We are a specialist maker of radio-controlled models and sell through hobby dealers.
We need a small open-propeller quadcopter for freestyle flying, which the pilot steers by live video in goggles.

1. We expect to sell 500 a year. It is a mid-priced product: cost matters, but pilots also pay for handling and easy repair.
2. It flies on 3.5-inch propellers. The ones dealers stock must fit: 1.5 mm centring shaft, two M2 screws 5 mm apart.
3. Each rotor gives 6 N at its peak on a 14.8 V four-cell pack.
4. It weighs 168 g without battery, and carries 130 g of battery and extras.
5. Assembled, with antenna and propellers but no pack, it fits a case compartment of 220 x 220 x 90 mm.
6. The pack has an XT30 plug and is held by a strap 12 mm wide and 2 mm thick.
7. The camera is the common 14 mm wide type with M2 side screws. The pilot sets its tilt by hand, from level to at least 40 degrees up.
8. Video is analogue at 5.8 GHz with an SMA antenna. Control is ELRS at 2.4 GHz. A later 915 MHz version, with a 4.5 mm tube antenna, must need no new body parts.
9. Customers may fit their own boards, on the 20 x 20 or the 25.5 x 25.5 mm hole pattern.
10. It will hit the ground often. Damage to the structure must show as a bend, not as hidden cracks or splinters.
11. A customer repairs one damaged corner with hand tools and keeps the rest. Dealers want few kinds of spare.
12. Motors and control boards are to be our own designs, so that we can support them. Camera, video transmitter, receiver and antennas are bought.
13. It is flown in dry weather only.

# The design

## What the numbers ask

Four rotors at 6 N give 24 N. At 168 + 130 = 298 g the craft weighs 2.9 N, so thrust could be about eight times weight; the plug's current holds it to nearly five. A hover takes about 0.75 N a rotor.

Flight loads are small. Crashes size the frame, and so does stiffness, because the flight controller feels every vibration of the arms.

## How far apart the rotors sit

The case allows 220 - 88.9 = 131 mm between neighbouring shafts, a 185 mm diagonal. I take 155 mm, which puts the shafts 109.6 mm apart.

| Choice | Taken | Alternative | Why it loses |
|---|---|---|---|
| Diagonal | 155 mm | 185 mm, the case's limit | free arm grows from 49 to 64 mm and keeps 45 % of its stiffness |
| | | 140 mm | blade tips would cut about 3.5 mm into the camera's housing |
| Frame | four separate arms | one-piece cross | one bent arm scraps the whole frame |
| Frame material | 7075-T6 | carbon laminate | about 20 g lighter and similarly stiff, but splits and splinters |
| Soft pieces | moulded TPU | printed TPU | needs no moulds, but can split between layers in thin walls |

At 155 mm, neighbouring discs clear each other by 20.7 mm. The tips pass the nose piece by nearly 3 mm and the tail piece by nearly 4 mm.

## Arms that one spare can replace

The arm roots butt together between two 1.5 mm plates. Each arm is flat, so turning it over makes the other hand, and one spare fits every corner.

The section is 7.6 x 3.5 mm, free for 49 mm beyond the plates.

- Second moment: 7.6 x 3.5³ / 12 = 27 mm⁴. Tip stiffness: 3 x 71,700 x 27 / 49³ = about 50 N/mm.
- At 6 N: 6 x 49 / 15.5 mm³ = 19 MPa, and 0.12 mm of deflection.
- Yield: 480 MPa x 15.5 / 49 = about 150 N at the motor, some 50 times the craft's weight. A harder hit bends the arm.
- With about 20 g at the tip, the first mode is near 250 Hz, or 15,000 rpm. Rotors reach that speed in ordinary flight, at 6 x (15 / 33)² = about 1.2 N each, so bells are balanced; what still shakes the flight controller is to be measured before release.

## Turning the propeller

Moving 6 N of thrust through an 88.9 mm disc takes 119 W ideally, by T^1.5 / √(2ρA). At 60 % efficiency that is about 200 W.

The motor is an outrunner with nine teeth and twelve poles, wound for 2,750 rpm/V. That gives 3.47 mN m per ampere.

- Peak: 20 A gives 0.07 N m. With an estimated 0.142 ohm, about 33,000 rpm remain, or some 240 W.
- Hover: 0.07 x 0.75 / 6 = 0.009 N m, against 0.035 N m lasting.
- Unloaded speed is 40,700 rpm. Six pole pairs make that 4,070 Hz in the core, so its sheets are 0.2 mm thick, of NO20; sheets of 0.35 mm would have about three times the eddy loss.

The propeller screws straight to the bell. Thrust runs through bell, shaft, E-clip and washer into the lower ball bearing, then into a step in the base. It pulls the bell away from the shaft's collar, so the press fit alone holds it: 2.02 mm in a 2 mm H6 bore, estimated to hold 66 N when warm.

## A nose and tail that give

The camera pod and the rear mount slide over the 4 mm posts and are trapped by the top plate. Two lugs in the pod stop the camera at level and at 45 degrees; its side screws clamp the tilt between.

The rear mount holds the SMA socket at 45 degrees. Its two hooks carry the 2.4 GHz whips in small holes and take the 915 MHz tube in a 4.6 mm bore.

A foot under each motor reaches 4 mm past the bell and stands on the floor. Its soft pad alone would creep and loosen the screws, and a motor could then break away at speed. So aluminium sleeves 2 - 0.2 = 1.8 mm long, in 3 mm holes through each pad, take the screws' grip.

## Boards, current and leads

Speed controller, flight controller and video transmitter stack on silicone grommets between deck and top plate. The 25 mm posts leave 1.2 mm above the receiver. Spacers leave 2.2 mm under the speed controller's parts for the strap, which goes down through two slots of 13 x 2.6 mm in the middle plate and round a pack slung below.

- Battery leads are 16 AWG and motor leads 24 AWG, laid along the arms.
- Eleven wires join the two control boards. Three contacts each way share the regulators' 2.4 A.
- Camera wires have a loop that pays out with the tilt.
- A 470 µF capacitor sits between the front posts, bedded in resin so that its legs carry no load.

Four motors at 20 A would draw 80 A, well beyond the XT30's usual ratings of 15 A lasting and 30 A in bursts. So the flight controller, once its circuit is designed, is to read the current and cut the throttle to hold the pack to those ratings: 30 x 14.8 / 4 = 111 W a rotor. Some 90 W of it reach the propeller, which gives 6 x (90 / 200)^(2/3) = about 3.5 N with all four pulling. A customer's own boards must be set to the same limits, or the plug can overheat. The heating of plug and board is to be tested.

## Pieces and how they are made

| Pieces | Material | Process | What it asks of the shape |
|---|---|---|---|
| Arms, three plates | 7075-T6 | routed from sheet, anodised | flat; inside corners for a small cutter |
| Posts | 6061-T6 | turned, tapped | round, M2 at both ends |
| Pod, rear mount, feet | TPU | injection moulded | slides for windows and sleeves; two hands of foot |
| Propellers | polycarbonate | injection moulded | 0.6 degree draft on the hub; two hands |
| Motor base, bell | 7075-T6 | turned, milled | bearing seats undercut at their shoulders |
| Core sheets | 0.2 mm electrical steel NO20 | stamped | one outline, 30 to a core |
| Flux ring | 11SMnPb30 | turned | plain ring |
| Shaft | stainless 420 | turned, hardened, ground | collar sets the end play |
| Two control boards | FR4 | etched, placed, reflowed | 20 x 20 mm holes for grommets |

Magnets, bearings, clips, screws, pad sleeves and connectors are bought, besides the units the brief names.

## Assembly and repair

1. Lay the arms on the bottom plate, add the middle plate with its press nuts, and fit the root screws.
2. Fit stack screws, thin nuts, spacers and posts.
3. Lay the feet on the arms, push three sleeves into each pad, and screw on the motors with M2 x 7 screws. Once the foot's pad is squeezed by 0.2 mm, down to its metal sleeves, an M2 x 8 would end only 0.35 mm below the windings.
4. Add speed controller, flight controller and transmitter.
5. Slide on pod and rear mount, then slip the top plate under the pod's fin.
6. Fit the antenna, then the propellers, with dry patch screws because liquid locker cracks polycarbonate.

An arm comes off with six screws, three at the motor and three at the root. The motor stays on its leads. The stack screw at the root comes out once its knurled nut on top is off; it also frees a thin nut and a spacer under the speed controller, which must be held with fine pliers; that is awkward.

## Against the brief

| Need | Verdict |
|---|---|
| 1 Price | not costed; six moulds weigh on 500 a year |
| 2 Propeller seat | met: 1.5 mm stud, two M2 threads 2 x 2.5 = 5 mm apart |
| 3 6 N a rotor | to be tested; about 240 W against 200 W needed; the XT30 allows it on one rotor, not on all four at once. Does the buyer want that? It would take a larger plug |
| 4 168 g dry | missed: about 183 g estimated, mainly the aluminium frame; carbon would save the 15 g but splinters. Does the buyer accept 183 g? |
| 4 130 g carried | missed until the pack has its pad and guard; the lift is to be tested, and at 313 g and 30 A thrust is still about 4.6 times weight |
| 5 Case | met: 198.5 x 198.5 x 77 mm, battery lead folded in |
| 6 Plug and strap | met if the parts under the speed controller stay within 1.8 mm: passage 15 x 2.2 mm. If the grommets squeeze by over 0.2 mm, the spacers must grow |
| 7 Camera | met: 0 to 45 degrees |
| 8 Video and radio | fitted; grip on the 915 MHz tube to be tested, but first the hooks' bore must shrink, as 4.6 mm leaves the tube 0.1 mm loose. A tube over 93 mm long would hit the rear bells: what length is planned? |
| 9 Board patterns | met for 20 mm, with M2 holes 10 mm either side of centre; the 25.5 mm pattern is turned by 45 degrees, and its front hole is free only once the capacitor and its resin are removed. The 30 mm stack screws, which also clamp the arm roots, must give way to M2 x 8 screws in the same thin nuts. Its side screws would block a strap laid over the plate's edges, so the strap's slots lie inboard, 1.3 mm clear of the screw heads |
| 10 Visible damage | to be tested |
| 11 Repair | met for arm, foot and propeller; a new motor must be soldered. One arm fits all corners; feet and propellers come in two hands |
| 12 Own motors and boards | met for the motors; missed for the boards: only outlines, pads and wiring are fixed, and the circuits are still to be designed |
| 13 Dry weather | met; the boards are open |

Weak spots, still open:

- The lens stands up to 5 mm ahead of the pod's cheeks and can take the first blow: the cheeks must reach past it, clear of picture and propellers.
- With a pack fitted, the craft lands on the pack, not on its feet. The pack also lies against 2 mm screw heads, and pierced lithium cells burn: a 3 mm pad of solid rubber with holes for the heads, since a landing would flatten foam, and a tough guard below must come with the craft. The pad's outline, the guard's shape and material, and how the strap holds both on packs of different sizes are still to be worked out. Drop tests settle pad and guard, and both eat into the 130 g.
- The solid toes and fin cool slowly and may sink; if trial mouldings do, they must be cored out.
- The propellers' thick trailing edges cost some efficiency; should thrust fall short of 6 N, their 0.8 mm must be thinned.

The pack's pad and guard, the longer cheeks, the tighter hooks and the boards' circuits are not in the model that follows, and they hold up its release.

design.py (build123d, millimetres) builds the pieces and their assembly, and ends with product, the parts list, where each made piece names the folder of its shop programs. Its other words: bodies: what moves as one, the first standing still; joins: how the copies of a body hold; joints: a tree, each at 0 in the pose drawn; holds_by: the pair that keeps a setting, or hand, or load; stops: copies that meet at the end of a range; cables: drawn only; order: each copy with the way it comes from, and how far; show: about six seconds of the product at work; in_place: wound, tied or threaded where it sits; yearly: how many are made in a year; spec: the ratings, loads, sizes and flows of such a product; drives: what moves each axis; tools: tool points with their payload; balances: it walks, flies, swims or balances; tolerances: datums, sizes and fits that matter, by piece. Part 1 of 2:

FILE: design.py
"""Angel35: 3.5-inch freestyle FPV quadcopter, 2.4 GHz version, without battery. The nose points to -y."""

import math

from build123d import *


ON_FLOOR = (Align.CENTER, Align.CENTER, Align.MIN)
CORNERS = [(-1, 1), (-1, -1), (1, 1), (1, -1)]  # motors 1 to 4: rear right, front right, rear left, front left

# ---------------------------------------------------------------- frame
WHEELBASE = 155
MOTOR_XY = WHEELBASE / 2 * math.cos(math.radians(45))
ARM_T, ARM_W, PLATE_T = 3.5, 7.6, 1.5
M2_CLEAR, M3_CLEAR, PRESS_NUT_HOLE = 2.2, 3.2, 4.2
M2_HEAD_H = 2
POST_X, POST_Y, POST_D, POST_H = 10.5, 26.5, 4, 25
POST_THREAD, POST_DRILL = 6.5, 7.5
POST_CHAMFER = 0.3
STACK_XY = 10  # 20 x 20 board pattern
WHOOP_R = 18  # 25.5 x 25.5 board pattern, turned by 45 degrees
STRAP_SLOT_X, STRAP_SLOT_W, STRAP_SLOT_L = 13.5, 2.6, 13  # for a 12 x 2 battery strap, between the arm roots and the side screws of the 25.5 pattern
ROOT_XY = 15.6
ROOT_GAP = 0.05  # each root stops this short of the frame's centre planes
MOUNT_R, SHAFT_HOLE = 6, 5  # M2 on a 12 mm circle
MOUNT_ANGLES = (0, 90, 270)

BOTTOM_Z = M2_HEAD_H
ARM_Z = BOTTOM_Z + PLATE_T
MIDDLE_Z = ARM_Z + ARM_T
DECK_Z = MIDDLE_Z + PLATE_T
TOP_Z = DECK_Z + POST_H

# Outlines are corners (x, y, radius), given for the quarter where x and y are positive.
EDGE = ARM_W * math.cos(math.radians(45))
ROOT_SIDE = [(12, 6.6, 2), (16, 10.6, 3), (19, 11.6, 3)]
POST_LOBE = [(8, 32.5, 2.5), (8, 16.5, 4)]
PLATE_END = [(20.6, 14.8, 2), (23, 17.2, 1)]
MOTOR_PAD = [(-2.8, -2.8 - EDGE, 4), (1.5, -8.6, 2.2), (4.2, -4.4, 3), (8.6, -1.8, 2), (8.6, 1.4, 2), (5.2, 6, 2), (-2.6, 9.4, 0.8), (-5.6, EDGE - 5.6, 10)]
ARM_OUTLINE = [
    (ROOT_GAP, 3, 0.5), (3, ROOT_GAP, 0.5), (12, ROOT_GAP, 0.5),  # the roots butt against each other
    *ROOT_SIDE, (20.4, 20.4 - EDGE, 3),
    *[(MOTOR_XY + x, MOTOR_XY + y, r) for x, y, r in MOTOR_PAD],
    (17.6, 17.6 + EDGE, 2.5), *POST_LOBE, (4, 13, 3), (ROOT_GAP, 13, 0.5),
]
BOTTOM_OUTLINE = [*ROOT_SIDE, *PLATE_END, *POST_LOBE, (4, 13, 3)]
MIDDLE_OUTLINE = [(22.5, 0, 2.5), (17, 4.2, 2), (17, 10, 3), (19.4, 12.4, 3), *PLATE_END, POST_LOBE[0], (8, 17, 2.5), (3.6, 17, 1.5), (0, 22, 2.4)]
TOP_OUTLINE = [(8.4, 0, 1.5), (6, 3, 2), (6, 10.5, 2), (10, 14.5, 3), (10.4, 20, 6), (17.8, 33.8, 3), (3, 26, 6)]
TOP_WINDOW = [(1, 16, 1), (2.8, 13, 1), (6.2, 14, 1), (7.8, 19.2, 1), (5.2, 20.4, 1)]
TOP_EYE = [(2.8, 0, 1.5), (1, 4.6, 1)]

# ---------------------------------------------------------------- soft parts
PAD_T = 2
PAD_HOLE = 4.4
PAD_SLEEVE_D, PAD_SLEEVE_H = 3, 1.8  # round each motor screw; the pad is drawn unsqueezed, and gives 0.2 before the sleeves take the grip
PAD_HEEL = [(-7.4, -2, 1), (-2.8, -7.4, 1)]
TOE_AT, TOE_ANGLE = (1.4, 7.9), -23.5  # the toe's back lies against the arm's horn
TOE_ROWS = [(0, 3.4, 0.8, 6.3), (2, 4.5, 0, 7.2), (6, 5, 0, 7.6), (MIDDLE_Z + PAD_T, 5, 0, 7.6)]  # height, half width, back, tip

SLEEVE_D, SLEEVE_BORE, SLEEVE_MOUTH = 6.6, POST_D + 0.1, 5.2  # countersunk below to lead the posts in
RIM_H, RIM_D = 0.3, 5.8  # the top plate bears on a narrow rim on each sleeve
POD_SIDE = [(-22, DECK_Z, 0), (-42, DECK_Z, 1), (-47.5, 17.5, 4), (-37, TOP_Z, 1.5), (-22, TOP_Z, 0)]  # y, z, radius
POD_PLAN = [(13.7, -27.3), (9.6, -42), (8.4, -48)]
POD_WINDOW_W, POD_FLOOR, POD_ROOF = 14.6, 1.8, 1.6
BOSS_D, BOSS_H, BOSS_RAMP = 4, 0.25, 1  # the camera slides up a ramped boss on each cheek, and its screws draw the cheeks on to it
POD_FLOOR_FRONT, POD_ROOF_FRONT = -42.5, -37.3
POD_FLOOR_BACK = -30.4
LUG_W, LUG_FOOT = 3.3, 3  # a lug inside each cheek stops the camera's board at both ends of its tilt
POD_GUSSET = [(4, POD_FLOOR_BACK), (POD_WINDOW_W / 2, POD_FLOOR_BACK), (POD_WINDOW_W / 2, -27)]
CHEEK_X = 8.6
SCOOP_PLAN = [(CHEEK_X, -41, 8), (CHEEK_X, -31.4, 4), (15, -25.8, 0), (20, -25.8, 0), (20, -48, 0), (11, -48, 0)]
SCOOP_LOW, SCOOP_HIGH, SCOOP_BLEND, SCOOP_BACK = 9.5, 33, 5.5, 5  # at both ends the scoop curves out of the cheek
SLOT_W, SLOT_H, SLOT_ANGLE = 2.8, 17, 40
FIN_ROWS = [  # height, front, back, half width
    (33, -37.1, -25.6, 10.5), (34.2, -36.3, -25.7, 6.8), (35.6, -35.2, -25.5, 4.9), (38, -33.4, -24.2, 3.8), (41, -31, -22, 3.4), (45, -27, -18.8, 2.9),
    (49, -22, -15.2, 2.2), (52, -17.6, -12.2, 1.7), (54, -14.2, -10.5, 1.3), (54.6, -12.8, -10.6, 0.9),
]
CAMERA_Y, CAMERA_Z, CAMERA_TILT, CAMERA_STEEPEST = -36, 21.3, 35, 45

SEAT_Y, SEAT_Z, SEAT_ANGLE, SEAT_T = 36.2, 27.5, 45, 2.4
SMA_HOLE = 6.5  # SMA bulkhead, 1/4-36
HOOD_X, HOOD_END, HOOD_R, HOOD_WALL, HOOD_BLEND = 10, 41, 5, 2, 2.5  # the hood carries the seat; its walls run on as the hooks
HOOD_FLANK = [(POST_X, POST_Y, 0), (12.6, 29, 0), (HOOD_X, 31.8, 4)]  # curves in from each sleeve
HOOD_EDGE = [(35, 15.4, 0), (39, 17.2, 6)]  # its lower edge climbs from the hooks' stems: y, z, radius
DIP_DEPTH, DIP_FLAT, DIP_X, DIP_R = 1.6, 4.4, 8.6, 8  # the saddle between the posts
DIP_FRONT, DIP_CORNER = 29.6, 2.5
HOOK_X = HOOD_X - HOOD_WALL
HOOK_Y, HOOK_Z, HOOK_D, HOOK_BORE = 44.8, 12.6, 9.4, 4.6  # for the 915 MHz version's antenna; nothing is clipped in them here
HOOK_BACK = [(34, 17, 0), (35.6, 17, 0), (35.6, 14.6, 0.7), (38.6, 14.6, 6), (43.4, 17, 0)]
HOOK_UNDER = [(29.6, DECK_Z, 0), (35.5, 9.9, 14), (42.8, 9, 0), (42.8, HOOK_Z, 0), (46, HOOK_Z, 0), (46, 8.7, 0)]  # the arch under the stem, the mouth, the tip
DIPOLE_Y, DIPOLE_Z, DIPOLE_L, DIPOLE_D, DIPOLE_HUB_L = 39, 12, 52, 1.2, 12

# ---------------------------------------------------------------- motor 1606, heights from the underside of its base
MOTOR_Z = MIDDLE_Z + PAD_T
MOTOR_D, MOTOR_H, PROP_SEAT = 22.6, 18.7, 14.3
SLOTS, POLES = 9, 12
BASE_D, BASE_T = 16, 2.5
SCALLOP_R, SCALLOP_AT = 3.5, 9
TUBE_D, TUBE_TOP, COLLAR_D = 6.8, 10.4, 7.8
FLAT_AT = 3.1  # a flat on the tube and in every sheet lines up the teeth and keys the core
BEARING_BORE, BEARING_D, BEARING_W, BEARING_SPLIT = 2, 5, 2.5, 3.4  # MR52ZZ
BEARING_Z, BEARING_PRESS = (1.6, TUBE_TOP - BEARING_W), 0.01
UNDERCUT_D, UNDERCUT_W = 5.2, 0.5  # lets each bearing reach its shoulder
STEP_BORE, CLIP_ROOM = 4.2, 8.6
CORE_D, CORE_Z, SHEET_T, SHEETS = 16, 3.9, 0.2, 30
CORE_H = SHEET_T * SHEETS
YOKE_R, TOOTH_W, SHOE_R, SLOT_MOUTH, SLOT_R = 4.4, 1.7, 7.1, 1, 0.2
COAT_T, COAT_D, COAT_BORE = 0.15, 15.6, 8  # epoxy between core and wire; the rim and the seat stay bare
COIL_BUILD = (0.6, 0.7)  # wire over the tooth's ends, at the yoke and at the shoe
COIL_W = (3.3, 4.7)
GLUE = 0.02  # bond line
AIR_GAP, MAGNET_T, MAGNET_H, MAGNET_ANGLE = 0.2, 1.1, 6.6, 25  # leaves 1.2 of steel behind the magnets, which carries their flux
SKIRT_Z, RING_H, BELL_BORE = 3.3, 6.6, 21
RING_BORE = CORE_D + 2 * (AIR_GAP + MAGNET_T)
LEDGE_Z, LEDGE_BORE = SKIRT_Z + RING_H, 17.2
NOTCH_H, NOTCH_OUT, NOTCH_R, NOTCH_PLAY = 0.5, 10.6, 0.8, 0.3  # a notch in the ledge for the end of each magnet; the play is in degrees
MAGNET_Z = LEDGE_Z + NOTCH_H - MAGNET_H
PUTTY_ANGLE, PUTTY_T = 60, 1
CEILING_Z = 11.4
RIM_Z, RIM_CHAMFER, HUB_D = 12.4, 0.5, 10
SPOKES, SPOKE_W, WINDOW_IN, WINDOW_OUT, WINDOW_R, WINDOW_Z = 15, 0.7, 5.1, 10.3, 0.6, 11.2
SHAFT_D, STUD_D, SHAFT_END, SHAFT_CHAMFER = 2, 1.5, 0.1, 0.15
SHAFT_PRESS = 0.02  # s6 in the bell's H6 bore: this fit alone holds the bell against the propeller's thrust
JOURNAL_D = BEARING_BORE - 0.005  # slides through the bearings, so that the bell comes off
STOP_D = 2.8  # the shaft's collar: the bell is pressed down to it, and it stands on the upper bearing's inner ring
SHOULDER_Z = PROP_SEAT - 0.1
EDGE_BREAK = 0.2
WASHER_D, WASHER_T = 3.2, 0.2
CLIP_T, CLIP_D, GROOVE_D, GROOVE_W = 0.4, 4, 1.5, 0.5  # DIN 6799 1.5
GROOVE_Z = BEARING_Z[0] - WASHER_T - GROOVE_W

# ---------------------------------------------------------------- propeller 3.5 x 2.5 x 3
PROP_D, PROP_HUB_H, PROP_SCREW_R, BLADES = 88.9, 4.7, 2.5, 3  # T-mount: two M2 screws 5 mm apart
PROP_BORE, PROP_DRAFT, PROP_HUB_R, BLADE_ROOT_R = 1.55, 0.6, 0.4, 0.4
BLADE_ROWS = [  # radius, leading edge (y, z), trailing edge (y, z), thickness
    (3.4, 3.2, 3.9, -3.2, 1.1, 1.7), (7, 3.9, 4.1, -4.2, 0.9, 1.6), (12, 4.9, 4.2, -4.9, 0.6, 1.4), (17, 5.4, 4.2, -4.8, 0.5, 1.3),
    (22, 5.2, 4.2, -4.3, 0.6, 1.2), (28, 4.5, 4.1, -3.7, 1.1, 1.1), (34, 3.7, 3.8, -3.2, 1.7, 1.1), (39, 3, 3.5, -2.8, 2, 1.1),
    (42, 2.4, 3.4, -2.6, 2.2, 1.1), (43.6, 1.5, 3.2, -2.4, 2.3, 1.05), (PROP_D / 2, 0, 2.9, -1.9, 2.4, 1),
]
BLADE_FOIL = [(0, 0), (0.04, 0.64), (0.16, 0.95), (0.36, 1), (0.64, 0.9), (1, 0)]  # share of the chord, share of the thickness
BLADE_EDGE, BLADE_CAMBER = 0.8, 0.04  # thickness of the trailing edge; camber as a share of the chord
PROP_ANGLES = (273, 207, 152, 330)
PROP_TURNS = (-1, 1, 1, -1)  # 1: anticlockwise from above

# ---------------------------------------------------------------- electronics
BOARD_T, BOARD_HOLE, BOARD_R = 1.6, 3.2, 3.5
ESC_W, ESC_L, FC_W = 27, 29, 27
THIN_NUT_H, STACK_NUT_D, STACK_NUT_H = 1, 4, 1.6
STACK_SPACER_D, STACK_SPACER_H = 4, 1  # leaves a passage of 2.2 for a battery strap under the speed controller's parts
GROMMET_D, GROMMET_SHORT, GROMMET_LONG = 4.8, 2, 3.2
ESC_Z = DECK_Z + THIN_NUT_H + STACK_SPACER_H + GROMMET_SHORT
FC_Z = ESC_Z + BOARD_T + 2 * GROMMET_LONG
VTX_W, VTX_CUT, VTX_T, VTX_COVER_T = 29, 4, 1.2, 0.8
VTX_UNDER, VTX_OVER = 2.4, 1.4
COVER_SCREW_AT, COVER_SCREW_D = (7.6, 12.4), 1
VTX_LAMPS = [(12.5, 2), (12.5, 3.7)]
VTX_Z = FC_Z + BOARD_T + GROMMET_SHORT + VTX_UNDER
VTX_TOP = VTX_Z + VTX_T + VTX_COVER_T
RX_W, RX_L, RX_T, TAPE_T = 10.5, 17, 3, 0.8
RX_Y = 2
CAP_D, CAP_L, CAP_Y, CAP_Z = 10, 12.5, -23, 13.2
CAP_PITCH, CAP_WIRE, CAP_SLEEVE_D, CAP_LEG_X = 5, 0.6, 1, 6.6
CAP_PADS, CAP_HOLE = {"plus": (8.4, -13.2), "minus": (10.6, -13.2)}, 0.8
BED_W, BED_L = 7, 5
HARNESS = ["VBAT", "VBAT", "VBAT", "GND", "GND", "GND", "CURRENT", "M1", "M2", "M3", "M4"]  # from -x to +x, 1 A a contact
SH_W, SH_L, SH_H, SH_PLUG = len(HARNESS) + 2, 4.3, 2.9, 2  # JST SH
SH_INSET = 0.9  # from a board's front edge to the mouth of its socket
USB_W, USB_L, USB_H, USB_Y = 7.5, 5, 2.5, -2  # micro USB B

CAMERA_W, CAMERA_BOARD_AT, CAMERA_BOARD_T = 14, 3, 1
CAMERA_BACK = CAMERA_BOARD_AT + CAMERA_BOARD_T
LENS_D, LENS_FRONT, LENS_HEAD, LENS_NECK_D = 10, 10.5, 4.5, 8

SMA_D, SMA_AF, SMA_THREAD_L = 6.35, 8, 11
SMA_WASHER_T, SMA_NUT_H, SMA_NUT_AT, SMA_NUT_L, SMA_HEX_L = 0.6, 2.4, 3.4, 7.6, 5.6
STEM_ROWS = [(6, 8), (5.2, 8), (3.9, 17), (5.6, 5)]  # diameter, length: two sleeves, cable, neck
STEM_GROOVES = [(5.2, 10.5), (5.6, 34.6), (5.6, 36.2)]  # diameter, height: the crimp, and between the neck's ribs
DOME_D, DOME_H, DOME_SEAM_D = 17, 13, 15
PANEL_W, PANEL_H, PANEL_DEPTH = 12.5, 11, 0.3  # a shield is sunk in each side of the cap

PLUG_W, PLUG_H, PLUG_L, PLUG_PITCH = 10.2, 5.2, 13.7, 5  # XT30
PLUG_WALL, PLUG_WAIST = 0.6, (1.2, 4.8)
PLUG_AT, PLUG_ANGLE, PLUG_DROOP = (-13.3, 92.5), 16, 15
LEAD_D, PHASE_D, WIRE_D, COAX_D = 3, 1.5, 0.7, 1.2  # 16, 24 and 30 AWG silicone wire, thin coaxial cable
PHASE_PAD_X, PHASE_PAD_Y = 12.2, (5.75, 3.45, 1.15)
BATTERY_PAD_X, BATTERY_PAD_Y = 2.8, 12.3
PHASE_HOLE, BATTERY_HOLE = 1.2, 2.4
WIRE_PAD_Y, WIRE_PAD_PITCH = -12.3, 1.25
WIRE_PADS = ["VTX_10V", "VTX_GND", "VTX_VIDEO", "VTX_TX", "CAM_5V", "CAM_GND", "CAM_VIDEO", "RX_5V", "RX_GND", "RX_TX", "RX_RX"]
RELIEF_W, RELIEF_L, RELIEF_H = 14.4, 2, 1.3
SHRINK_D, SHRINK_L = 3.8, 11
WRAP_AT, WRAP_L = 56.5, 11  # along the arm


# ================================================================ helpers
def outline(corners):
    """A face from corners (x, y, radius)."""
    points = [Vector(x, y) for x, y, _ in corners]
    runs = []
    for k, (at, (*_, radius)) in enumerate(zip(points, corners)):
        back, on = (points[k - 1] - at).normalized(), (points[(k + 1) % len(points)] - at).normalized()
        half = math.acos(back.dot(on)) / 2
        reach = radius / math.tan(half)
        runs.append((at + back * reach, at + (back + on).normalized() * (radius / math.sin(half) - radius), at + on * reach, radius))
    edges = []
    for k, (start, middle, end, radius) in enumerate(runs):
        edges.append(Edge.make_line(runs[k - 1][2], start))
        if radius:
            edges.append(Edge.make_three_point_arc(start, middle, end))
    face = Face(Wire(edges))
    return face if face.normal_at().Z > 0 else -face


def all_round(quarter):
    """The corners of one quarter, mirrored about both axes."""
    half = quarter + [(-x, y, r) for x, y, r in reversed(quarter) if x]
    return half + [(x, -y, r) for x, y, r in reversed(half) if y]


def both_sides(side):
    return side + [(-x, y) for x, y in reversed(side)]


def four(x, y):
    return [(sx * x, sy * y) for sx, sy in CORNERS]


def polar(radius, angle):
    return radius * math.cos(math.radians(angle)), radius * math.sin(math.radians(angle))


def turned(profile):
    """A solid of revolution about z, from points (radius, z)."""
    with BuildPart() as body:
        with BuildSketch(Plane.XZ):
            add(outline([(r, z, 0) for r, z in profile]))
        revolve(axis=Axis.Z)
    return body.part


def ring(outer, bore, height):
    with BuildPart() as body:
        with BuildSketch():
            Circle(outer / 2)
            Circle(bore / 2, mode=Mode.SUBTRACT)
        extrude(amount=height)
    return body.part


# ================================================================ frame
def make_arm():
    with BuildPart() as arm:
        with BuildSketch():
            add(outline(ARM_OUTLINE))
        extrude(amount=ARM_T)
        with Locations((STACK_XY, STACK_XY), (POST_X, POST_Y)):
            Hole(M2_CLEAR / 2)
        with Locations((ROOT_XY, ROOT_XY)):
            Hole(M3_CLEAR / 2)
        with Locations((MOTOR_XY, MOTOR_XY)):
            Hole(SHAFT_HOLE / 2)
            with Locations(*[polar(MOUNT_R, angle) for angle in MOUNT_ANGLES]):
                Hole(M2_CLEAR / 2)
    return arm.part


def make_bottom_plate():
    with BuildPart() as plate:
        with BuildSketch():
            add(outline(all_round(BOTTOM_OUTLINE)))
        extrude(amount=PLATE_T)
        with Locations(*four(STACK_XY, STACK_XY), *four(POST_X, POST_Y)):
            Hole(M2_CLEAR / 2)
        with Locations(*four(ROOT_XY, ROOT_XY)):
            Hole(M3_CLEAR / 2)
    return plate.part


def make_middle_plate():
    with BuildPart() as plate:
        with BuildSketch():
            add(outline(all_round(MIDDLE_OUTLINE)))
            with Locations((STRAP_SLOT_X, 0), (-STRAP_SLOT_X, 0)):
                RectangleRounded(STRAP_SLOT_W, STRAP_SLOT_L, 1, mode=Mode.SUBTRACT)
        extrude(amount=PLATE_T)
        with Locations(*four(STACK_XY, STACK_XY), *four(POST_X, POST_Y)):
            Hole(M2_CLEAR / 2)
        with PolarLocations(WHOOP_R, 4):
            Hole(M2_CLEAR / 2)
        with Locations(*four(ROOT_XY, ROOT_XY)):
            Hole(PRESS_NUT_HOLE / 2)
    return plate.part


def make_top_plate():
    with BuildPart() as plate:
        with BuildSketch():
            add(outline(all_round(TOP_OUTLINE)))
            add(outline(all_round(TOP_EYE)), mode=Mode.SUBTRACT)
            for sx, sy in CORNERS:
                add(outline([(sx * x, sy * y, r) for x, y, r in TOP_WINDOW]), mode=Mode.SUBTRACT)
        extrude(amount=PLATE_T)
        with Locations(*four(POST_X, POST_Y)):
            Hole(M2_CLEAR / 2)
    return plate.part


def make_post():
    with BuildPart() as post:
        Cylinder(POST_D / 2, POST_H, align=ON_FLOOR)
        chamfer(post.edges().filter_by(GeomType.CIRCLE), POST_CHAMFER)
        with Locations(Plane.XY.offset(POST_H), Plane.XY.rotated((180, 0, 0))):
            add(turned([(0, 0), (1, 0), (1, -POST_THREAD), (0.8, -POST_THREAD), (0.8, -POST_DRILL), (0, -POST_DRILL - 0.5)]), mode=Mode.SUBTRACT)  # M2
    return post.part


# ================================================================ soft parts
def toe_section(height, half, back, tip):
    shoulder = back + (tip - back) * 0.6
    corners = [(-half, back, 0.5), (half, back, 0.5), (half, shoulder, 2), (0, tip + 0.5, 3), (-half, shoulder, 2)]
    return Pos(*TOE_AT, height) * Rot(0, 0, TOE_ANGLE) * outline(corners)


def make_foot():
    """About the motor's axis, with the floor at z = 0."""
    with BuildPart() as foot:
        loft([toe_section(*row) for row in TOE_ROWS], ruled=True)
        with BuildSketch(Plane.XY.offset(MIDDLE_Z)):
            add(outline([*MOTOR_PAD[1:5], (5.6, 7, 0), (-2.4, 10.4, 0), (-5.2, 1.5, 4), *PAD_HEEL]))
        extrude(amount=PAD_T)
        Hole(PAD_HOLE / 2)
        with Locations(*[polar(MOUNT_R, angle) for angle in MOUNT_ANGLES]):
            Hole(PAD_SLEEVE_D / 2)
    return foot.part


def make_mirrored_foot():
    with BuildPart() as foot:
        add(mirror(make_foot(), about=Plane.YZ, mode=Mode.PRIVATE))
    return foot.part


def fin_section(height, front, back, half):
    oval = Wire.make_ellipse(1, 0.5).transform_geometry(Matrix([[half, 0, 0, 0], [0, back - front, 0, (front + back) / 2], [0, 0, 1, height], [0, 0, 0, 1]]))
    return Face(oval)


def sleeve_rim():
    return turned([(0, TOP_Z - RIM_H), (SLEEVE_D / 2, TOP_Z - RIM_H), (RIM_D / 2, TOP_Z), (0, TOP_Z)])


def sleeve_bore():
    r, mouth = SLEEVE_BORE / 2, SLEEVE_MOUTH / 2
    return turned([(0, DECK_Z), (mouth, DECK_Z), (r, DECK_Z + mouth - r), (r, TOP_Z), (0, TOP_Z)])


def lug_outline():
    """The camera's board lies on the upright face when it looks level, and on the slope at its steepest."""
    tilt, front, floor = math.radians(CAMERA_STEEPEST), CAMERA_Y + CAMERA_BACK, DECK_Z + POD_FLOOR
    ridge = CAMERA_Z - CAMERA_BACK * math.tan(tilt / 2)
    return outline([(front, floor, 0), (front, ridge, 0), (-POST_Y, ridge + (-POST_Y - front) / math.tan(tilt), 0.4), (front + LUG_FOOT, floor, 0)])


def make_camera_pod():
    posts = [(side * POST_X, -POST_Y) for side in (-1, 1)]
    with BuildPart() as scoop:
        plan = outline(SCOOP_PLAN)
        for end, way in ((SCOOP_LOW, 1), (SCOOP_HIGH, -1)):
            loft([Pos(SCOOP_BACK * (1 - share) ** 2, 0, end + way * share * SCOOP_BLEND) * plan for share in (0, 0.5, 1)])
        extrude(Pos(0, 0, SCOOP_LOW + SCOOP_BLEND) * plan, SCOOP_HIGH - SCOOP_LOW - 2 * SCOOP_BLEND)
        with BuildSketch(Plane((POST_X, -POST_Y, CAMERA_Z), x_dir=(0, 0, 1), z_dir=Vector(*polar(1, SLOT_ANGLE - 90)))):
            SlotOverall(SLOT_H, SLOT_W)
        extrude(amount=SLEEVE_D)
        mirror(about=Plane.YZ)
    with BuildPart() as pod:
        with BuildSketch(Plane.XY.offset(DECK_Z)):
            add(outline([(x, y, 0) for x, y in both_sides([(POST_X, -POST_Y), *POD_PLAN])]))
            with Locations(*posts):
                Circle(SLEEVE_D / 2)
        extrude(amount=POST_H)
        with BuildSketch(Plane.YZ):
            add(outline(POD_SIDE))
        extrude(amount=2 * POST_X, both=True, mode=Mode.INTERSECT)
        with BuildSketch(Plane.XY.offset(DECK_Z + POD_FLOOR)):
            Rectangle(POD_WINDOW_W, 4 * POST_Y)
        extrude(amount=POST_H - POD_FLOOR - POD_ROOF, mode=Mode.SUBTRACT)
        with Locations((0, POD_FLOOR_FRONT, DECK_Z), (0, POD_ROOF_FRONT, TOP_Z - POST_H / 2)):
            Box(POD_WINDOW_W, POST_Y, POST_H / 2, align=(Align.CENTER, Align.MAX, Align.MIN), mode=Mode.SUBTRACT)
        with BuildSketch(Plane.XY.offset(DECK_Z)):
            Rectangle(POD_WINDOW_W, -2 * POD_FLOOR_BACK)
            for side in (-1, 1):
                add(outline([(side * x, y, 0) for x, y in POD_GUSSET]), mode=Mode.SUBTRACT)
        extrude(amount=POD_FLOOR, mode=Mode.SUBTRACT)
        with BuildSketch(*[Plane.YZ.offset(x) for x in (-POD_WINDOW_W / 2, POD_WINDOW_W / 2 - LUG_W)]):
            add(lug_outline())
        extrude(amount=LUG_W)
        with Locations(*[Plane((side * POD_WINDOW_W / 2, CAMERA_Y, CAMERA_Z), z_dir=(-side, 0, 0)) for side in (-1, 1)]):
            Cone(BOSS_D / 2 + BOSS_RAMP, BOSS_D / 2, BOSS_H, align=ON_FLOOR)
        loft([fin_section(*row) for row in FIN_ROWS])
        with Locations((0, -POST_Y, DECK_Z)):
            Box(POD_WINDOW_W, POST_Y, POST_H, align=(Align.CENTER, Align.MIN, Align.MIN), mode=Mode.SUBTRACT)
        with BuildSketch(Plane.XY.offset(TOP_Z - RIM_H)):
            add(outline(all_round(TOP_OUTLINE)))
            with Locations(*posts):
                Circle(SLEEVE_D / 2)
            offset(amount=0.3)
        extrude(amount=PLATE_T + 2 * RIM_H, mode=Mode.SUBTRACT)  # the top plate slides under the fin
        with Locations(*posts):
            add(sleeve_rim())
            add(sleeve_bore(), mode=Mode.SUBTRACT)
        add(scoop.part, mode=Mode.SUBTRACT)
        with Locations(Plane((0, CAMERA_Y, CAMERA_Z), z_dir=(1, 0, 0))):
            Hole(M2_CLEAR / 2)
    return pod.part


SEAT = Location((0, SEAT_Y, SEAT_Z), (-SEAT_ANGLE, 0, 0))


def mirrored_outline(side):
    """A face from the corners on the side of +x."""
    return outline(side + [(-x, y, r) for x, y, r in reversed(side)])


def hood_room():
    """Under the seat, open to the front and below"""
    back = HOOD_END - HOOD_WALL
    with BuildPart() as room:
        with BuildSketch():
            add(mirrored_outline([(HOOK_X, 0, 0), (HOOK_X, back, HOOD_R - HOOD_WALL)]))
        extrude(amount=TOP_Z + 1)
        split(bisect_by=Plane(SEAT).offset(-SEAT_T), keep=Keep.BOTTOM)
        with BuildSketch():
            add(mirrored_outline([(HOOK_X, 0, 0), (HOOK_X, DIP_FRONT, DIP_CORNER)]))
        extrude(amount=TOP_Z + 1)
    return room.part


def make_rear_mount():
    posts = [(side * POST_X, POST_Y) for side in (-1, 1)]
    (edge_y, _, _), (_, edge_z, _) = HOOD_EDGE
    tail = HOOK_Y + HOOK_D
    with BuildPart() as hooks:
        with BuildSketch(Plane.YZ.offset(HOOK_X)):
            add(outline([(HOOK_BACK[0][0], DECK_Z, 0), *HOOK_BACK, (HOOK_Y, DECK_Z, 0)]))
            with Locations((HOOK_Y, HOOK_Z)):
                Circle(HOOK_D / 2)
        extrude(amount=HOOD_WALL)
        mirror(about=Plane.YZ)
    with BuildPart() as mount:
        with BuildSketch(Plane.XY.offset(DECK_Z)):
            add(mirrored_outline([*HOOD_FLANK, (HOOD_X, HOOD_END, HOOD_R)]))
        extrude(amount=2 * POST_H)
        split(bisect_by=Plane(SEAT), keep=Keep.BOTTOM)
        fillet([edge for edge in mount.faces().sort_by(Axis.Z)[-1].edges() if edge.center().Y > HOOD_FLANK[1][1]], HOOD_BLEND)
        with BuildSketch(Plane.YZ):
            add(outline([(edge_y, 0, 0), *HOOD_EDGE, (tail, edge_z, 0), (tail, 0, 0)]))
        extrude(amount=2 * POST_X, both=True, mode=Mode.SUBTRACT)
        add(hood_room(), mode=Mode.SUBTRACT)
        with BuildSketch(Plane.XZ):
            add(mirrored_outline([(DIP_FLAT, TOP_Z - DIP_DEPTH, DIP_R), (DIP_X, TOP_Z, 0), (DIP_X, 2 * TOP_Z, 0)]))
        extrude(amount=-HOOD_END, mode=Mode.SUBTRACT)
        with BuildSketch(Plane.XY.offset(DECK_Z)):
            with Locations(*posts):
                Circle(SLEEVE_D / 2)
        extrude(amount=POST_H)
        add(hooks.part)
        with BuildSketch(Plane.YZ):
            add(outline([(HOOK_UNDER[0][0], 0, 0), *HOOK_UNDER, (tail, HOOK_UNDER[-1][1], 0), (tail, 0, 0)]))
            with Locations((HOOK_Y, HOOK_Z)):
                Circle(HOOK_BORE / 2)
            with Locations((DIPOLE_Y, DIPOLE_Z)):
                Circle(DIPOLE_D / 2 + 0.1)
        extrude(amount=2 * POST_X, both=True, mode=Mode.SUBTRACT)
        split(bisect_by=Plane.XY.offset(TOP_Z - RIM_H), keep=Keep.BOTTOM)
        with Locations(*posts):
            add(sleeve_rim())
            add(sleeve_bore(), mode=Mode.SUBTRACT)
        with Locations(SEAT):
            Hole(SMA_HOLE / 2, SEAT_T + 0.5)
    return mount.part


# ================================================================ motor
def make_motor_base():
    low, high = BEARING_Z[0] + BEARING_W, BEARING_Z[1]
    seat, undercut, c = (BEARING_D - BEARING_PRESS) / 2, UNDERCUT_D / 2, EDGE_BREAK
    with BuildPart() as base:
        add(turned([
            (CLIP_ROOM / 2, 0), (BASE_D / 2, 0), (BASE_D / 2, BASE_T), (COLLAR_D / 2, BASE_T), (COLLAR_D / 2, CORE_Z), (TUBE_D / 2, CORE_Z),
            (TUBE_D / 2, TUBE_TOP - c), (TUBE_D / 2 - c, TUBE_TOP), (seat + c, TUBE_TOP), (seat, TUBE_TOP - c),
            (seat, high + UNDERCUT_W), (undercut, high + UNDERCUT_W), (undercut, high), (STEP_BORE / 2, high),
            (STEP_BORE / 2, low), (undercut, low), (undercut, low - UNDERCUT_W), (seat, low - UNDERCUT_W),
            (seat, BEARING_Z[0] + c), (seat + c, BEARING_Z[0]), (CLIP_ROOM / 2, BEARING_Z[0]),
        ]))
        with Locations((FLAT_AT, 0, CORE_Z)):
            Box(TUBE_D, TUBE_D, TUBE_TOP, align=(Align.MIN, Align.CENTER, Align.MIN), mode=Mode.SUBTRACT)
        with PolarLocations(SCALLOP_AT, 4, 45):
            Hole(SCALLOP_R)
        with PolarLocations(MOUNT_R, 4):
            Hole(1)  # M2
    return base.part


def slot_corners(coat=0):
    """One winding slot, between the tooth on +x and the next, with its mouth running out past the rim; bare, or inside a coat."""
    half = math.radians(180 / SLOTS)
    yoke, flank, shoe, lip = YOKE_R + coat, TOOTH_W / 2 + coat, SHOE_R - coat, SLOT_MOUTH / 2 - coat
    mouth = lambda r: (r * math.cos(half) + lip * math.sin(half), r * math.sin(half) - lip * math.cos(half))
    side = [(yoke, flank), (shoe, flank), mouth((shoe - lip * math.sin(half)) / math.cos(half)), mouth(CORE_D / 2 + 0.5)]
    other = [polar(math.hypot(x, y), 360 / SLOTS - math.degrees(math.atan2(y, x))) for x, y in reversed(side)]
    return [(x, y, SLOT_R) for x, y in [(yoke, yoke * math.tan(half)), *side, *other]]


def core_bore():
    with BuildSketch() as bore:
        Circle(TUBE_D / 2 + GLUE)
        split(bisect_by=Plane.YZ.offset(FLAT_AT + GLUE), keep=Keep.BOTTOM)
    return bore.face()


def make_lamination():
    with BuildPart() as sheet:
        with BuildSketch():
            Circle(CORE_D / 2)
            add(core_bore(), mode=Mode.SUBTRACT)
            with PolarLocations(0, SLOTS):
                add(outline(slot_corners()), mode=Mode.SUBTRACT)
        extrude(amount=SHEET_T)
    return sheet.part


def make_core_coat():
    """About the middle of the core: it lines the slots and covers both ends of the teeth."""
    with BuildPart() as coat:
        for height, outer, bore, lining, mode in ((CORE_H + 2 * COAT_T, COAT_D, COAT_BORE, COAT_T, Mode.ADD), (CORE_H, CORE_D, TUBE_D, 0, Mode.SUBTRACT)):
            with BuildSketch(Plane.XY.offset(-height / 2)):
                Circle(outer / 2)
                Circle(bore / 2, mode=Mode.SUBTRACT)
                with PolarLocations(0, SLOTS):
                    add(outline(slot_corners(lining)), mode=Mode.SUBTRACT)
            extrude(amount=height, mode=mode)
    return coat.part


def make_coil():
    """About the middle of the core, on the tooth that points to +x."""
    inset, height = COAT_T + SLOT_R, CORE_H + 2 * COAT_T
    with BuildPart() as coil:
        for x, width, build in zip((YOKE_R + inset, SHOE_R - inset), COIL_W, COIL_BUILD):
            with BuildSketch(Plane.YZ.offset(x)):
                RectangleRounded(width, height + 2 * build, 1.6 * build)
        loft()
        Box(CORE_D, TOOTH_W + 2 * COAT_T, height, mode=Mode.SUBTRACT)
    return coil.part


def window_corners():
    """One window of the bell, between the spoke on +x and the next."""
    pitch = 360 / SPOKES
    lean = lambda r: math.degrees(math.asin(SPOKE_W / 2 / r))
    return [(*polar(r, angle), WINDOW_R) for r, angle in (
        (WINDOW_IN, lean(WINDOW_IN)), (WINDOW_OUT, lean(WINDOW_OUT)), (WINDOW_OUT, pitch - lean(WINDOW_OUT)), (WINDOW_IN, pitch - lean(WINDOW_IN)))]


def notch_corners():
    """The notch for the magnet that begins on +x; it is open toward the axis."""
    first, last, inner = -NOTCH_PLAY, MAGNET_ANGLE + NOTCH_PLAY, LEDGE_BORE / 2 - 1
    return [(*polar(r, angle), NOTCH_R) for r, angle in ((inner, first), (NOTCH_OUT, first), (NOTCH_OUT, last), (inner, last))]


def make_bell():
    r, bore, c = MOTOR_D / 2, SHAFT_D / 2, EDGE_BREAK
    with BuildPart() as bell:
        add(turned([
            (BELL_BORE / 2 + c, SKIRT_Z), (r - c, SKIRT_Z), (r, SKIRT_Z + c), (r, RIM_Z - RIM_CHAMFER), (r - RIM_CHAMFER, RIM_Z),
            (HUB_D / 2, PROP_SEAT), (bore, PROP_SEAT), (bore, CEILING_Z + c), (bore + c, CEILING_Z), (LEDGE_BORE / 2, CEILING_Z),
            (LEDGE_BORE / 2, LEDGE_Z), (BELL_BORE / 2, LEDGE_Z), (BELL_BORE / 2, SKIRT_Z + c),
        ]))
        with BuildSketch(Plane.XY.offset(LEDGE_Z)):
            with PolarLocations(0, POLES):
                add(outline(notch_corners()))
        extrude(amount=NOTCH_H, mode=Mode.SUBTRACT)
        with BuildSketch(Plane.XY.offset(WINDOW_Z)):
            with PolarLocations(0, SPOKES):
                add(outline(window_corners()))
        extrude(amount=PROP_SEAT - WINDOW_Z, mode=Mode.SUBTRACT)
        with Locations((0, PROP_SCREW_R), (0, -PROP_SCREW_R)):
            Hole(1)  # M2
    return bell.part


def make_flux_ring():
    with BuildPart() as flux_ring:
        add(ring(BELL_BORE - 2 * GLUE, RING_BORE, RING_H))
        chamfer(flux_ring.edges().filter_by(GeomType.CIRCLE).group_by(Axis.Z)[-1].sort_by(SortBy.RADIUS)[-1], EDGE_BREAK)
    return flux_ring.part


def make_magnet():
    with BuildPart() as magnet:
        with BuildSketch(Plane.XZ):
            with Locations((CORE_D / 2 + AIR_GAP, 0)):
                Rectangle(MAGNET_T - GLUE, MAGNET_H, align=Align.MIN)
        revolve(axis=Axis.Z, revolution_arc=MAGNET_ANGLE)
    return magnet.part


def make_balancing_putty():
    """Under the magnets, against the flux ring; each bell gets its own amount and place on the balancing machine, to grade G6.3."""
    with BuildPart() as dab:
        with BuildSketch(Plane.XZ):
            with Locations((RING_BORE / 2, SKIRT_Z)):
                Rectangle(PUTTY_T, MAGNET_Z - SKIRT_Z, align=(Align.MAX, Align.MIN))
        revolve(axis=Axis.Z, revolution_arc=PUTTY_ANGLE)
    return dab.part


def make_shaft():
    r, stop, seat, stud, groove, c = JOURNAL_D / 2, STOP_D / 2, (SHAFT_D + SHAFT_PRESS) / 2, STUD_D / 2, GROOVE_D / 2, SHAFT_CHAMFER
    return turned([
        (0, SHAFT_END), (r - c, SHAFT_END), (r, SHAFT_END + c), (r, GROOVE_Z), (groove, GROOVE_Z), (groove, GROOVE_Z + GROOVE_W), (r, GROOVE_Z + GROOVE_W),
        (r, TUBE_TOP), (stop, TUBE_TOP), (stop, CEILING_Z), (seat, CEILING_Z),
        (seat, SHOULDER_Z - (seat - stud)), (stud, SHOULDER_Z), (stud, MOTOR_H - c), (stud - c, MOTOR_H), (0, MOTOR_H),
    ])


def make_e_clip():
    with BuildPart() as clip:
        with BuildSketch():
            Circle(CLIP_D / 2)
            Circle(GROOVE_D / 2, mode=Mode.SUBTRACT)
            Polygon((0, -0.55), (CLIP_D / 2, -1), (CLIP_D / 2, 1), (0, 0.55), align=None, mode=Mode.SUBTRACT)
        extrude(amount=CLIP_T)
    return clip.part


# ================================================================ propeller
def camber_point(row, along):
    """A point of a blade's mean line, from the leading edge (0) to the trailing edge (1)."""
    x, y0, z0, y1, z1, _ = row
    return Vector(x, y0 + (y1 - y0) * along, z0 + (z1 - z0) * along + BLADE_CAMBER * (y0 - y1) * 4 * along * (1 - along))


def blade_section(row):
    """An aerofoil with a round nose, thickest at a third of its chord: from the trailing edge's underside round the nose to its top."""
    under, over = ([camber_point(row, along) + (0, 0, side * (share * row[-1] + (1 - share) * along * BLADE_EDGE) / 2) for along, share in BLADE_FOIL] for side in (-1, 1))
    points = under[:0:-1] + over
    return Face(Wire([Edge.make_spline(points, parameters=list(range(len(points)))), Edge.make_line(points[-1], points[0])]))


def make_propeller_ccw():
    with BuildPart() as blade:
        loft([blade_section(row) for row in BLADE_ROWS])
    with BuildPart() as propeller:
        with BuildSketch(Plane.XY.rotated((0, 0, 60))):
            Circle(HUB_D / 2)
        extrude(amount=PROP_HUB_H, taper=PROP_DRAFT)
        fillet(propeller.edges().group_by(Axis.Z)[-1], PROP_HUB_R)
        with PolarLocations(0, BLADES):
            add(blade.part)
        roots = [edge for edge in propeller.edges().filter_by(GeomType.BSPLINE) if abs(math.hypot(*tuple(edge @ 0.5)[:2]) - HUB_D / 2) < 0.08 and edge.length > 1]
        fillet(roots, BLADE_ROOT_R)
        Hole(PROP_BORE / 2)
        with Locations((0, PROP_SCREW_R), (0, -PROP_SCREW_R)):
            Hole(M2_CLEAR / 2)
    return propeller.part


def make_propeller_cw():
    with BuildPart() as propeller:
        add(mirror(make_propeller_ccw(), about=Plane.XZ, mode=Mode.PRIVATE))
    return propeller.part


# ================================================================ boards
def stack_board(width, length):
    with BuildPart() as board:
        with BuildSketch():
            RectangleRounded(width, length, BOARD_R)
        extrude(amount=BOARD_T)
        with Locations(*four(STACK_XY, STACK_XY)):
            Hole(BOARD_HOLE / 2)
    return board.part


def make_speed_controller():
    with BuildPart() as board:
        add(stack_board(ESC_W, ESC_L))
        with Locations(*[place for y in PHASE_PAD_Y for place in four(PHASE_PAD_X, y)]):
            Hole(PHASE_HOLE / 2)
        with Locations((BATTERY_PAD_X, BATTERY_PAD_Y), (-BATTERY_PAD_X, BATTERY_PAD_Y)):
            Hole(BATTERY_HOLE / 2)
        with Locations(*CAP_PADS.values()):
            Hole(CAP_HOLE / 2)
    return board.part


def make_flight_controller():
    return stack_board(FC_W, FC_W)


# ================================================================ bought parts
def socket_screw(length):
    """ISO 4762, M2."""
    with BuildPart() as screw:
        add(turned([(0, -length), (0.76, -length), (1, 0.24 - length), (1, 0), (1.9, 0), (1.9, M2_HEAD_H - 0.2), (1.7, M2_HEAD_H), (0, M2_HEAD_H)]))
        with BuildSketch(Plane.XY.offset(M2_HEAD_H)):
            RegularPolygon(0.75, 6, major_radius=False)
        extrude(amount=-1.1, mode=Mode.SUBTRACT)
    return screw.part


def button_screw(d, length, head_d, head_h, key):
    """ISO 7380."""
    with BuildPart() as screw:
        with BuildSketch(Plane.XZ):
            with BuildLine():
                Polyline((0.4 * head_d / 2 + 0.2, head_h), (0, head_h), (0, -length), (0.38 * d, -length), (d / 2, 0.12 * d - length), (d / 2, 0), (head_d / 2, 0), (head_d / 2, 0.25))
                RadiusArc((head_d / 2, 0.25), (0.4 * head_d / 2 + 0.2, head_h), -0.55 * head_d)
            make_face()
        revolve(axis=Axis.Z)
        with BuildSketch(Plane.XY.offset(head_h)):
            RegularPolygon(key / 2, 6, major_radius=False)
        extrude(amount=-0.6 * head_h, mode=Mode.SUBTRACT)
    return screw.part


def hexagon(flats, bore, height):
    with BuildPart() as nut:
        with BuildSketch():
            RegularPolygon(flats / 2, 6, major_radius=False)
        extrude(amount=height)
        add(turned([(bore / 2, 0), (flats / 2, 0), (0.6 * flats, 0.055 * flats), (0.6 * flats, height - 0.055 * flats), (flats / 2, height), (bore / 2, height)]), mode=Mode.INTERSECT)
    return nut.part


def make_press_nut():
    return turned([(1.5, -0.9), (PRESS_NUT_HOLE / 2, -0.9), (PRESS_NUT_HOLE / 2, 0), (3.15, 0), (3.15, 1.5), (1.5, 1.5)])


def grommet(under, groove, over):
    r, neck, top = GROMMET_D / 2, BOARD_HOLE / 2, under + groove + over
    return turned([(1, 0), (r - 0.4, 0), (r, 0.4), (r, under), (neck, under), (neck, under + groove), (r, under + groove), (r, top - 0.4), (r - 0.4, top), (1, top)])


def vtx_outline(inset):
    half, cut = VTX_W / 2 - inset, VTX_CUT - inset / 2
    return outline(all_round([(half, half - cut, 0.5), (half - cut, half, 0.5)]))


def make_transmitter():
    with BuildPart() as vtx:
        with BuildSketch():
            add(vtx_outline(0))
        extrude(amount=VTX_T)
        with BuildSketch():  # screened radio section
            RectangleRounded(14, 17, 0.5)
        extrude(amount=-1.8)
        with Locations((0, VTX_W / 2 - 2.2, -1.7)):  # MMCX socket
            Box(3.4, 4.4, 3.4)
        with Locations(Plane((0, VTX_W / 2, -1.7), z_dir=(0, 1, 0))):
            Hole(1.2, 2.6)
        with Locations((0, 2 - VTX_W / 2, -1.4)):  # 1 mm socket for the harness
            Box(8, 4, 2.8)
        with Locations(*four(STACK_XY, STACK_XY)):
            Hole(BOARD_HOLE / 2)
        with Locations(*four(*COVER_SCREW_AT)):
            Hole(COVER_SCREW_D / 2)
    return vtx.part


def make_transmitter_cover():
    with BuildPart() as cover:
        with BuildSketch():
            add(vtx_outline(0.7))
        extrude(amount=VTX_COVER_T)
        with Locations(*four(STACK_XY, STACK_XY)):
            Hole(BOARD_HOLE / 2)
        with Locations(*four(*COVER_SCREW_AT), *VTX_LAMPS):
            Hole(COVER_SCREW_D / 2)
    return cover.part


def make_cover_screw():
    r, end = COVER_SCREW_D / 2, -VTX_COVER_T - VTX_T
    with BuildPart() as screw:
        add(turned([(0, end), (r, end), (r, 0), (0.9, 0), (0.9, 0.3), (0.7, 0.5), (0, 0.5)]))
        with Locations((0, 0, 0.5)), PolarLocations(0, 2, angular_range=180):
            Box(1.1, 0.25, 0.6, mode=Mode.SUBTRACT)
    return screw.part

def make_stack_nut():
    r = STACK_NUT_D / 2
    with BuildPart() as nut:
        add(turned([(1, 0), (r, 0), (r, STACK_NUT_H - 0.3), (r - 0.3, STACK_NUT_H), (1, STACK_NUT_H)]))
        with PolarLocations(r + 0.1, 12):
            Hole(0.25)
    return nut.part


def slab(width, length, height, radius):
    with BuildPart() as part:
        with BuildSketch(Plane.XZ):
            RectangleRounded(width, height, radius, align=(Align.CENTER, Align.MIN))
        extrude(amount=length / 2, both=True)
    return part.part


def capacitor_leg(pole):
    """From the can, over the speed controller's front edge and down through its hole."""
    (x, y), z, over = CAP_PADS[pole], CAP_Z + (CAP_PITCH if pole == "plus" else -CAP_PITCH) / 2, CAP_Z + CAP_PITCH / 2
    return [(CAP_L / 2 - 1.5, CAP_Y, z), (CAP_LEG_X, CAP_Y, z), (CAP_LEG_X, CAP_Y + 2, z), (x, y - 3, over), (x, y, over), (x, y, ESC_Z - 0.6)]


def bent_wire(points, d, bore=0):
    with BuildPart() as wire:
        with BuildLine() as path:
            FilletPolyline(*points, radius=CAP_WIRE)
        with BuildSketch(Plane(points[0], z_dir=Vector(points[1]) - points[0])):
            Circle(d / 2)
            if bore:
                Circle(bore / 2, mode=Mode.SUBTRACT)
        sweep(path=path.wire())
    return wire.part


def make_capacitor():
    r = CAP_D / 2
    with BuildPart() as capacitor:
        with Locations(Location((-CAP_L / 2 - 0.5, CAP_Y, CAP_Z), (0, 90, 0))):
            add(turned([(0, 0), (r - 0.5, 0), (r, 0.5), (r, CAP_L - 3), (r - 0.4, CAP_L - 2.3), (r, CAP_L - 1.6), (r, CAP_L - 0.5), (r - 0.5, CAP_L), (0, CAP_L)]))
        for pole in CAP_PADS:
            add(bent_wire(capacitor_leg(pole), CAP_WIRE))
    return capacitor.part


def leg_sleeve(pole):
    _, bend, *run, _ = capacitor_leg(pole)
    return bent_wire([Vector(bend) + (0, CAP_WIRE, 0), *run, (*CAP_PADS[pole], ESC_Z + BOARD_T + 0.3)], CAP_SLEEVE_D, CAP_WIRE + 0.04)


def make_capacitor_bed():
    """Resin that bonds the can to the middle plate's nose and to the speed controller's edge, so that the legs carry no load."""
    with BuildPart() as bed:
        with BuildSketch(Plane.XY.offset(DECK_Z)):
            with Locations((0, -ESC_L / 2)):
                RectangleRounded(BED_W, BED_L, 0.8, align=(Align.CENTER, Align.MAX))
        extrude(amount=ESC_Z + BOARD_T - DECK_Z)
        with Locations((0, CAP_Y, CAP_Z)):
            Cylinder(CAP_D / 2, CAP_L, rotation=(0, 90, 0), mode=Mode.SUBTRACT)
    return bed.part


def make_mmcx_plug():
    """Right-angled; its pin points to -y, its lead leaves to -x."""
    with BuildPart() as plug:
        Box(3.4, 3.4, 3.4, align=(Align.CENTER, Align.MIN, Align.CENTER))
        Cylinder(1.2, 2.5, align=ON_FLOOR, rotation=(90, 0, 0))
        with Locations((0, 1.7, 0)):
            Cylinder(1, 5, align=ON_FLOOR, rotation=(0, -90, 0))
    return plug.part


def make_harness_socket():
    """Its mouth lies at y = 0 and looks to -y."""
    with BuildPart() as socket:
        Box(SH_W, SH_L, SH_H, align=(Align.CENTER, Align.MIN, Align.MIN))
        with Locations((0, 0, 0.5)):
            Box(SH_W - 1, 3, SH_H - 1, align=(Align.CENTER, Align.MIN, Align.MIN), mode=Mode.SUBTRACT)
    return socket.part


def make_harness_plug():
    with BuildPart() as plug:
        with Locations((0, 0, 0.5)):
            Box(SH_W - 1, 3, SH_H - 1, align=(Align.CENTER, Align.MIN, Align.MIN))
        with Locations((0, 0, 0.2)):
            Box(SH_W, SH_PLUG, SH_H - 0.2, align=(Align.CENTER, Align.MAX, Align.MIN))
    return plug.part


def make_usb_socket():
    """Its mouth lies at y = 0 and looks to -y."""
    with BuildPart() as socket:
        with BuildSketch(Plane.XZ):
            RectangleRounded(USB_W, USB_H, 0.8, align=(Align.CENTER, Align.MIN))
        extrude(amount=-USB_L)
        with BuildSketch(Plane.XZ):
            with Locations((0, USB_H / 2)):
                RectangleRounded(USB_W - 0.6, USB_H - 0.6, 0.5)
                Rectangle(5, 0.6, mode=Mode.SUBTRACT)
        extrude(amount=-3.5, mode=Mode.SUBTRACT)
    return socket.part


def make_camera():
    """About its pivot, looking along +z."""
    with BuildPart() as camera:
        with BuildSketch(Plane.XY.offset(-CAMERA_BOARD_AT)):
            RectangleRounded(CAMERA_W - 0.4, CAMERA_W, 0.6)
        extrude(amount=-CAMERA_BOARD_T)
        with BuildSketch(Plane.XY.offset(-CAMERA_BOARD_AT)):
            RectangleRounded(9.6, 9.6, 1)
            RectangleRounded(CAMERA_W, 4.4, 0.5)
        extrude(amount=CAMERA_BOARD_AT + 2.4)
        with BuildSketch(Plane.XY.offset(-CAMERA_BOARD_AT)):  # chips round the lens holder
            with GridLocations(1.7, 11.8, 7, 2):
                Rectangle(0.7, 1.1)
            with GridLocations(11.6, 7.8, 2, 2):
                Rectangle(1.1, 1.6)
        extrude(amount=0.6)
        with Locations((0, 4.8, -CAMERA_BOARD_AT - 1.9)):  # plug
            Box(6, 3.4, 1.8)
        with Locations(*[Plane((side * CAMERA_W / 2, 0, 0), z_dir=(side, 0, 0)) for side in (-1, 1)]):
            Hole(1, 3.2)  # M2
    return camera.part


def make_lens_barrel():
    r, neck, head = LENS_D / 2, LENS_NECK_D / 2, LENS_FRONT - LENS_HEAD
    return turned([
        (0, 2.4), (neck + 0.4, 2.4), (neck + 0.4, 4), (neck, 4), (neck, head - 0.6), (r, head), (r, LENS_FRONT - 0.3), (r - 0.3, LENS_FRONT),
        (r - 1, LENS_FRONT), (r - 1.6, LENS_FRONT - 1), (0, LENS_FRONT - 1),
    ])


def make_lens_glass():
    with BuildPart() as glass:
        with BuildSketch(Plane.XZ):
            with BuildLine():
                Polyline((0, 0.9), (0, 0), (3, 0))
                TangentArc((0, 0.9), (3, 0), tangent=(1, 0))
            make_face()
        revolve(axis=Axis.Z)
    return glass.part


def make_bulkhead():
    """About the seat's face; the flange lies under the seat."""
    with BuildPart() as jack:
        with Locations((0, 0, -SEAT_T - 2)):
            add(hexagon(SMA_AF, 1, 2))
        add(turned([(0, -SEAT_T - 7), (1.6, -SEAT_T - 7), (1.6, -SEAT_T - 2), (SMA_D / 2, -SEAT_T - 2), (SMA_D / 2, SMA_THREAD_L - SEAT_T), (0, SMA_THREAD_L - SEAT_T)]))
    return jack.part


def make_antenna_nut():
    with BuildPart() as nut:
        Cylinder(SMA_AF / 2 - 0.15, 3, align=ON_FLOOR)
        with Locations((0, 0, SMA_NUT_L - SMA_HEX_L)):
            add(hexagon(SMA_AF, 1, SMA_HEX_L))
        Cylinder(SMA_D / 2, SMA_THREAD_L - SEAT_T - SMA_NUT_AT, align=ON_FLOOR, mode=Mode.SUBTRACT)
    return nut.part


def cap_panels():
    half = PANEL_W / 2
    with BuildPart() as panels:
        with BuildSketch(Plane.YZ):
            add(outline([(-half, PANEL_H, 0), (-half, 3, 4), (0, -0.5, 5), (half, 3, 4), (half, PANEL_H, 0)]))
        extrude(amount=DOME_D, both=True)
        Hole(DOME_D / 2 - PANEL_DEPTH)
    return panels.part


def make_antenna():
    with BuildPart() as antenna:
        height = 0
        for d, length in STEM_ROWS:
            with Locations((0, 0, height)):
                Cylinder(d / 2, length, align=ON_FLOOR)
            height += length
        with Locations((0, 0, height)):
            Cylinder(DOME_D / 2, DOME_H, align=ON_FLOOR)
        fillet(antenna.edges().filter_by(GeomType.CIRCLE).group_by(SortBy.RADIUS)[-1], 0.7)
        for d, z in STEM_GROOVES:
            with Locations((0, 0, z)):
                Torus(d / 2 + 0.15, 0.4, mode=Mode.SUBTRACT)
        with Locations((0, 0, height)):
            add(ring(DOME_SEAM_D, DOME_SEAM_D - 0.5, 0.3), mode=Mode.SUBTRACT)
        with Locations((0, 0, height + DOME_H - PANEL_H)):
            add(cap_panels(), mode=Mode.SUBTRACT)
    return antenna.part


def make_dipole_hub():
    with BuildPart() as hub:
        with BuildSketch(Plane.YZ):
            with Locations((1.2, 0)):
                RectangleRounded(7, 4, 1.5)
            Circle(DIPOLE_D / 2, mode=Mode.SUBTRACT)
        extrude(amount=DIPOLE_HUB_L / 2, both=True)
    return hub.part


def make_dipole():
    with BuildPart() as whips:
        Cylinder(DIPOLE_D / 2, DIPOLE_L, rotation=(0, 90, 0))
    return whips.part


def plug_face(inset):
    """XT30: plus at the square end (+x), minus at the chamfered end (-x)."""
    w, h, cut = PLUG_W / 2 - inset, PLUG_H / 2 - inset, 1.4 - inset / 2
    return outline([(w, -h, 0.3), (w, h, 0.3), (cut - w, h, 0.3), (-w, h - cut, 0.3), (-w, cut - h, 0.3), (cut - w, -h, 0.3)])


def make_battery_plug():
    """XT30, male; its back lies at z = 0."""
    with BuildPart() as plug:
        with BuildSketch():
            add(plug_face(0))
        extrude(amount=PLUG_L)
        for z, depth in ((PLUG_L, -6.5), (0, 0.8)):
            with BuildSketch(Plane.XY.offset(z)):
                add(plug_face(PLUG_WALL))
            extrude(amount=depth, mode=Mode.SUBTRACT)
        with BuildSketch(Plane.XY.offset(PLUG_WAIST[0])):  # finger grip
            add(plug_face(-1))
            add(plug_face(0.35), mode=Mode.SUBTRACT)
        extrude(amount=PLUG_WAIST[1] - PLUG_WAIST[0], mode=Mode.SUBTRACT)
        with Locations((PLUG_PITCH / 2, 0), (-PLUG_PITCH / 2, 0)):
            Hole(1)
    return plug.part


def make_plug_pin():
    with BuildPart() as pin:
        add(turned([(0, -3), (1, -3), (1, PLUG_L - 1.5), (0.6, PLUG_L - 1), (0, PLUG_L - 1)]))
        with Locations((0, 0, PLUG_L - 5.5)), PolarLocations(0, 2, 45, 180):  # split in four
            Box(3, 0.25, 5, align=ON_FLOOR, mode=Mode.SUBTRACT)
    return pin.part


def make_shrink_sleeve():
    return turned([(1, 0), (1, -3), (LEAD_D / 2, -3), (LEAD_D / 2, -SHRINK_L), (SHRINK_D / 2, -SHRINK_L), (SHRINK_D / 2, 0)])


def make_lead_wrap():
    """Shrink sleeve round a motor's three leads, lying along x."""
    with BuildPart() as wrap:
        with BuildSketch(Plane.YZ):
            SlotOverall(3 * PHASE_D + 1.2, PHASE_D + 0.8)
            SlotOverall(3 * PHASE_D + 0.4, PHASE_D + 0.1, mode=Mode.SUBTRACT)
        extrude(amount=WRAP_L)
    return wrap.part


def make_strain_relief():
    """A bead of silicone over the signal wires where they leave the flight controller's front edge, at y = 0."""
    with BuildPart() as bead:
        with BuildSketch(Plane.XZ):
            add(outline([(-RELIEF_W / 2, 0, 0), (RELIEF_W / 2, 0, 0), (RELIEF_W / 2, RELIEF_H, 0.8), (-RELIEF_W / 2, RELIEF_H, 0.8)]))
            with Locations((0, WIRE_D / 2)), GridLocations(WIRE_PAD_PITCH, 0, len(WIRE_PADS), 1):
                Circle(WIRE_D / 2 + 0.05, mode=Mode.SUBTRACT)
        extrude(amount=-RELIEF_L)
    return bead.part


# ================================================================ places
UNDER = Rot(180, 0, 0)
ARM_ANGLES = [math.degrees(math.atan2(sy, sx)) for sx, sy in CORNERS]
MOTORS = [Pos(x, y, MOTOR_Z) for x, y in four(MOTOR_XY, MOTOR_XY)]
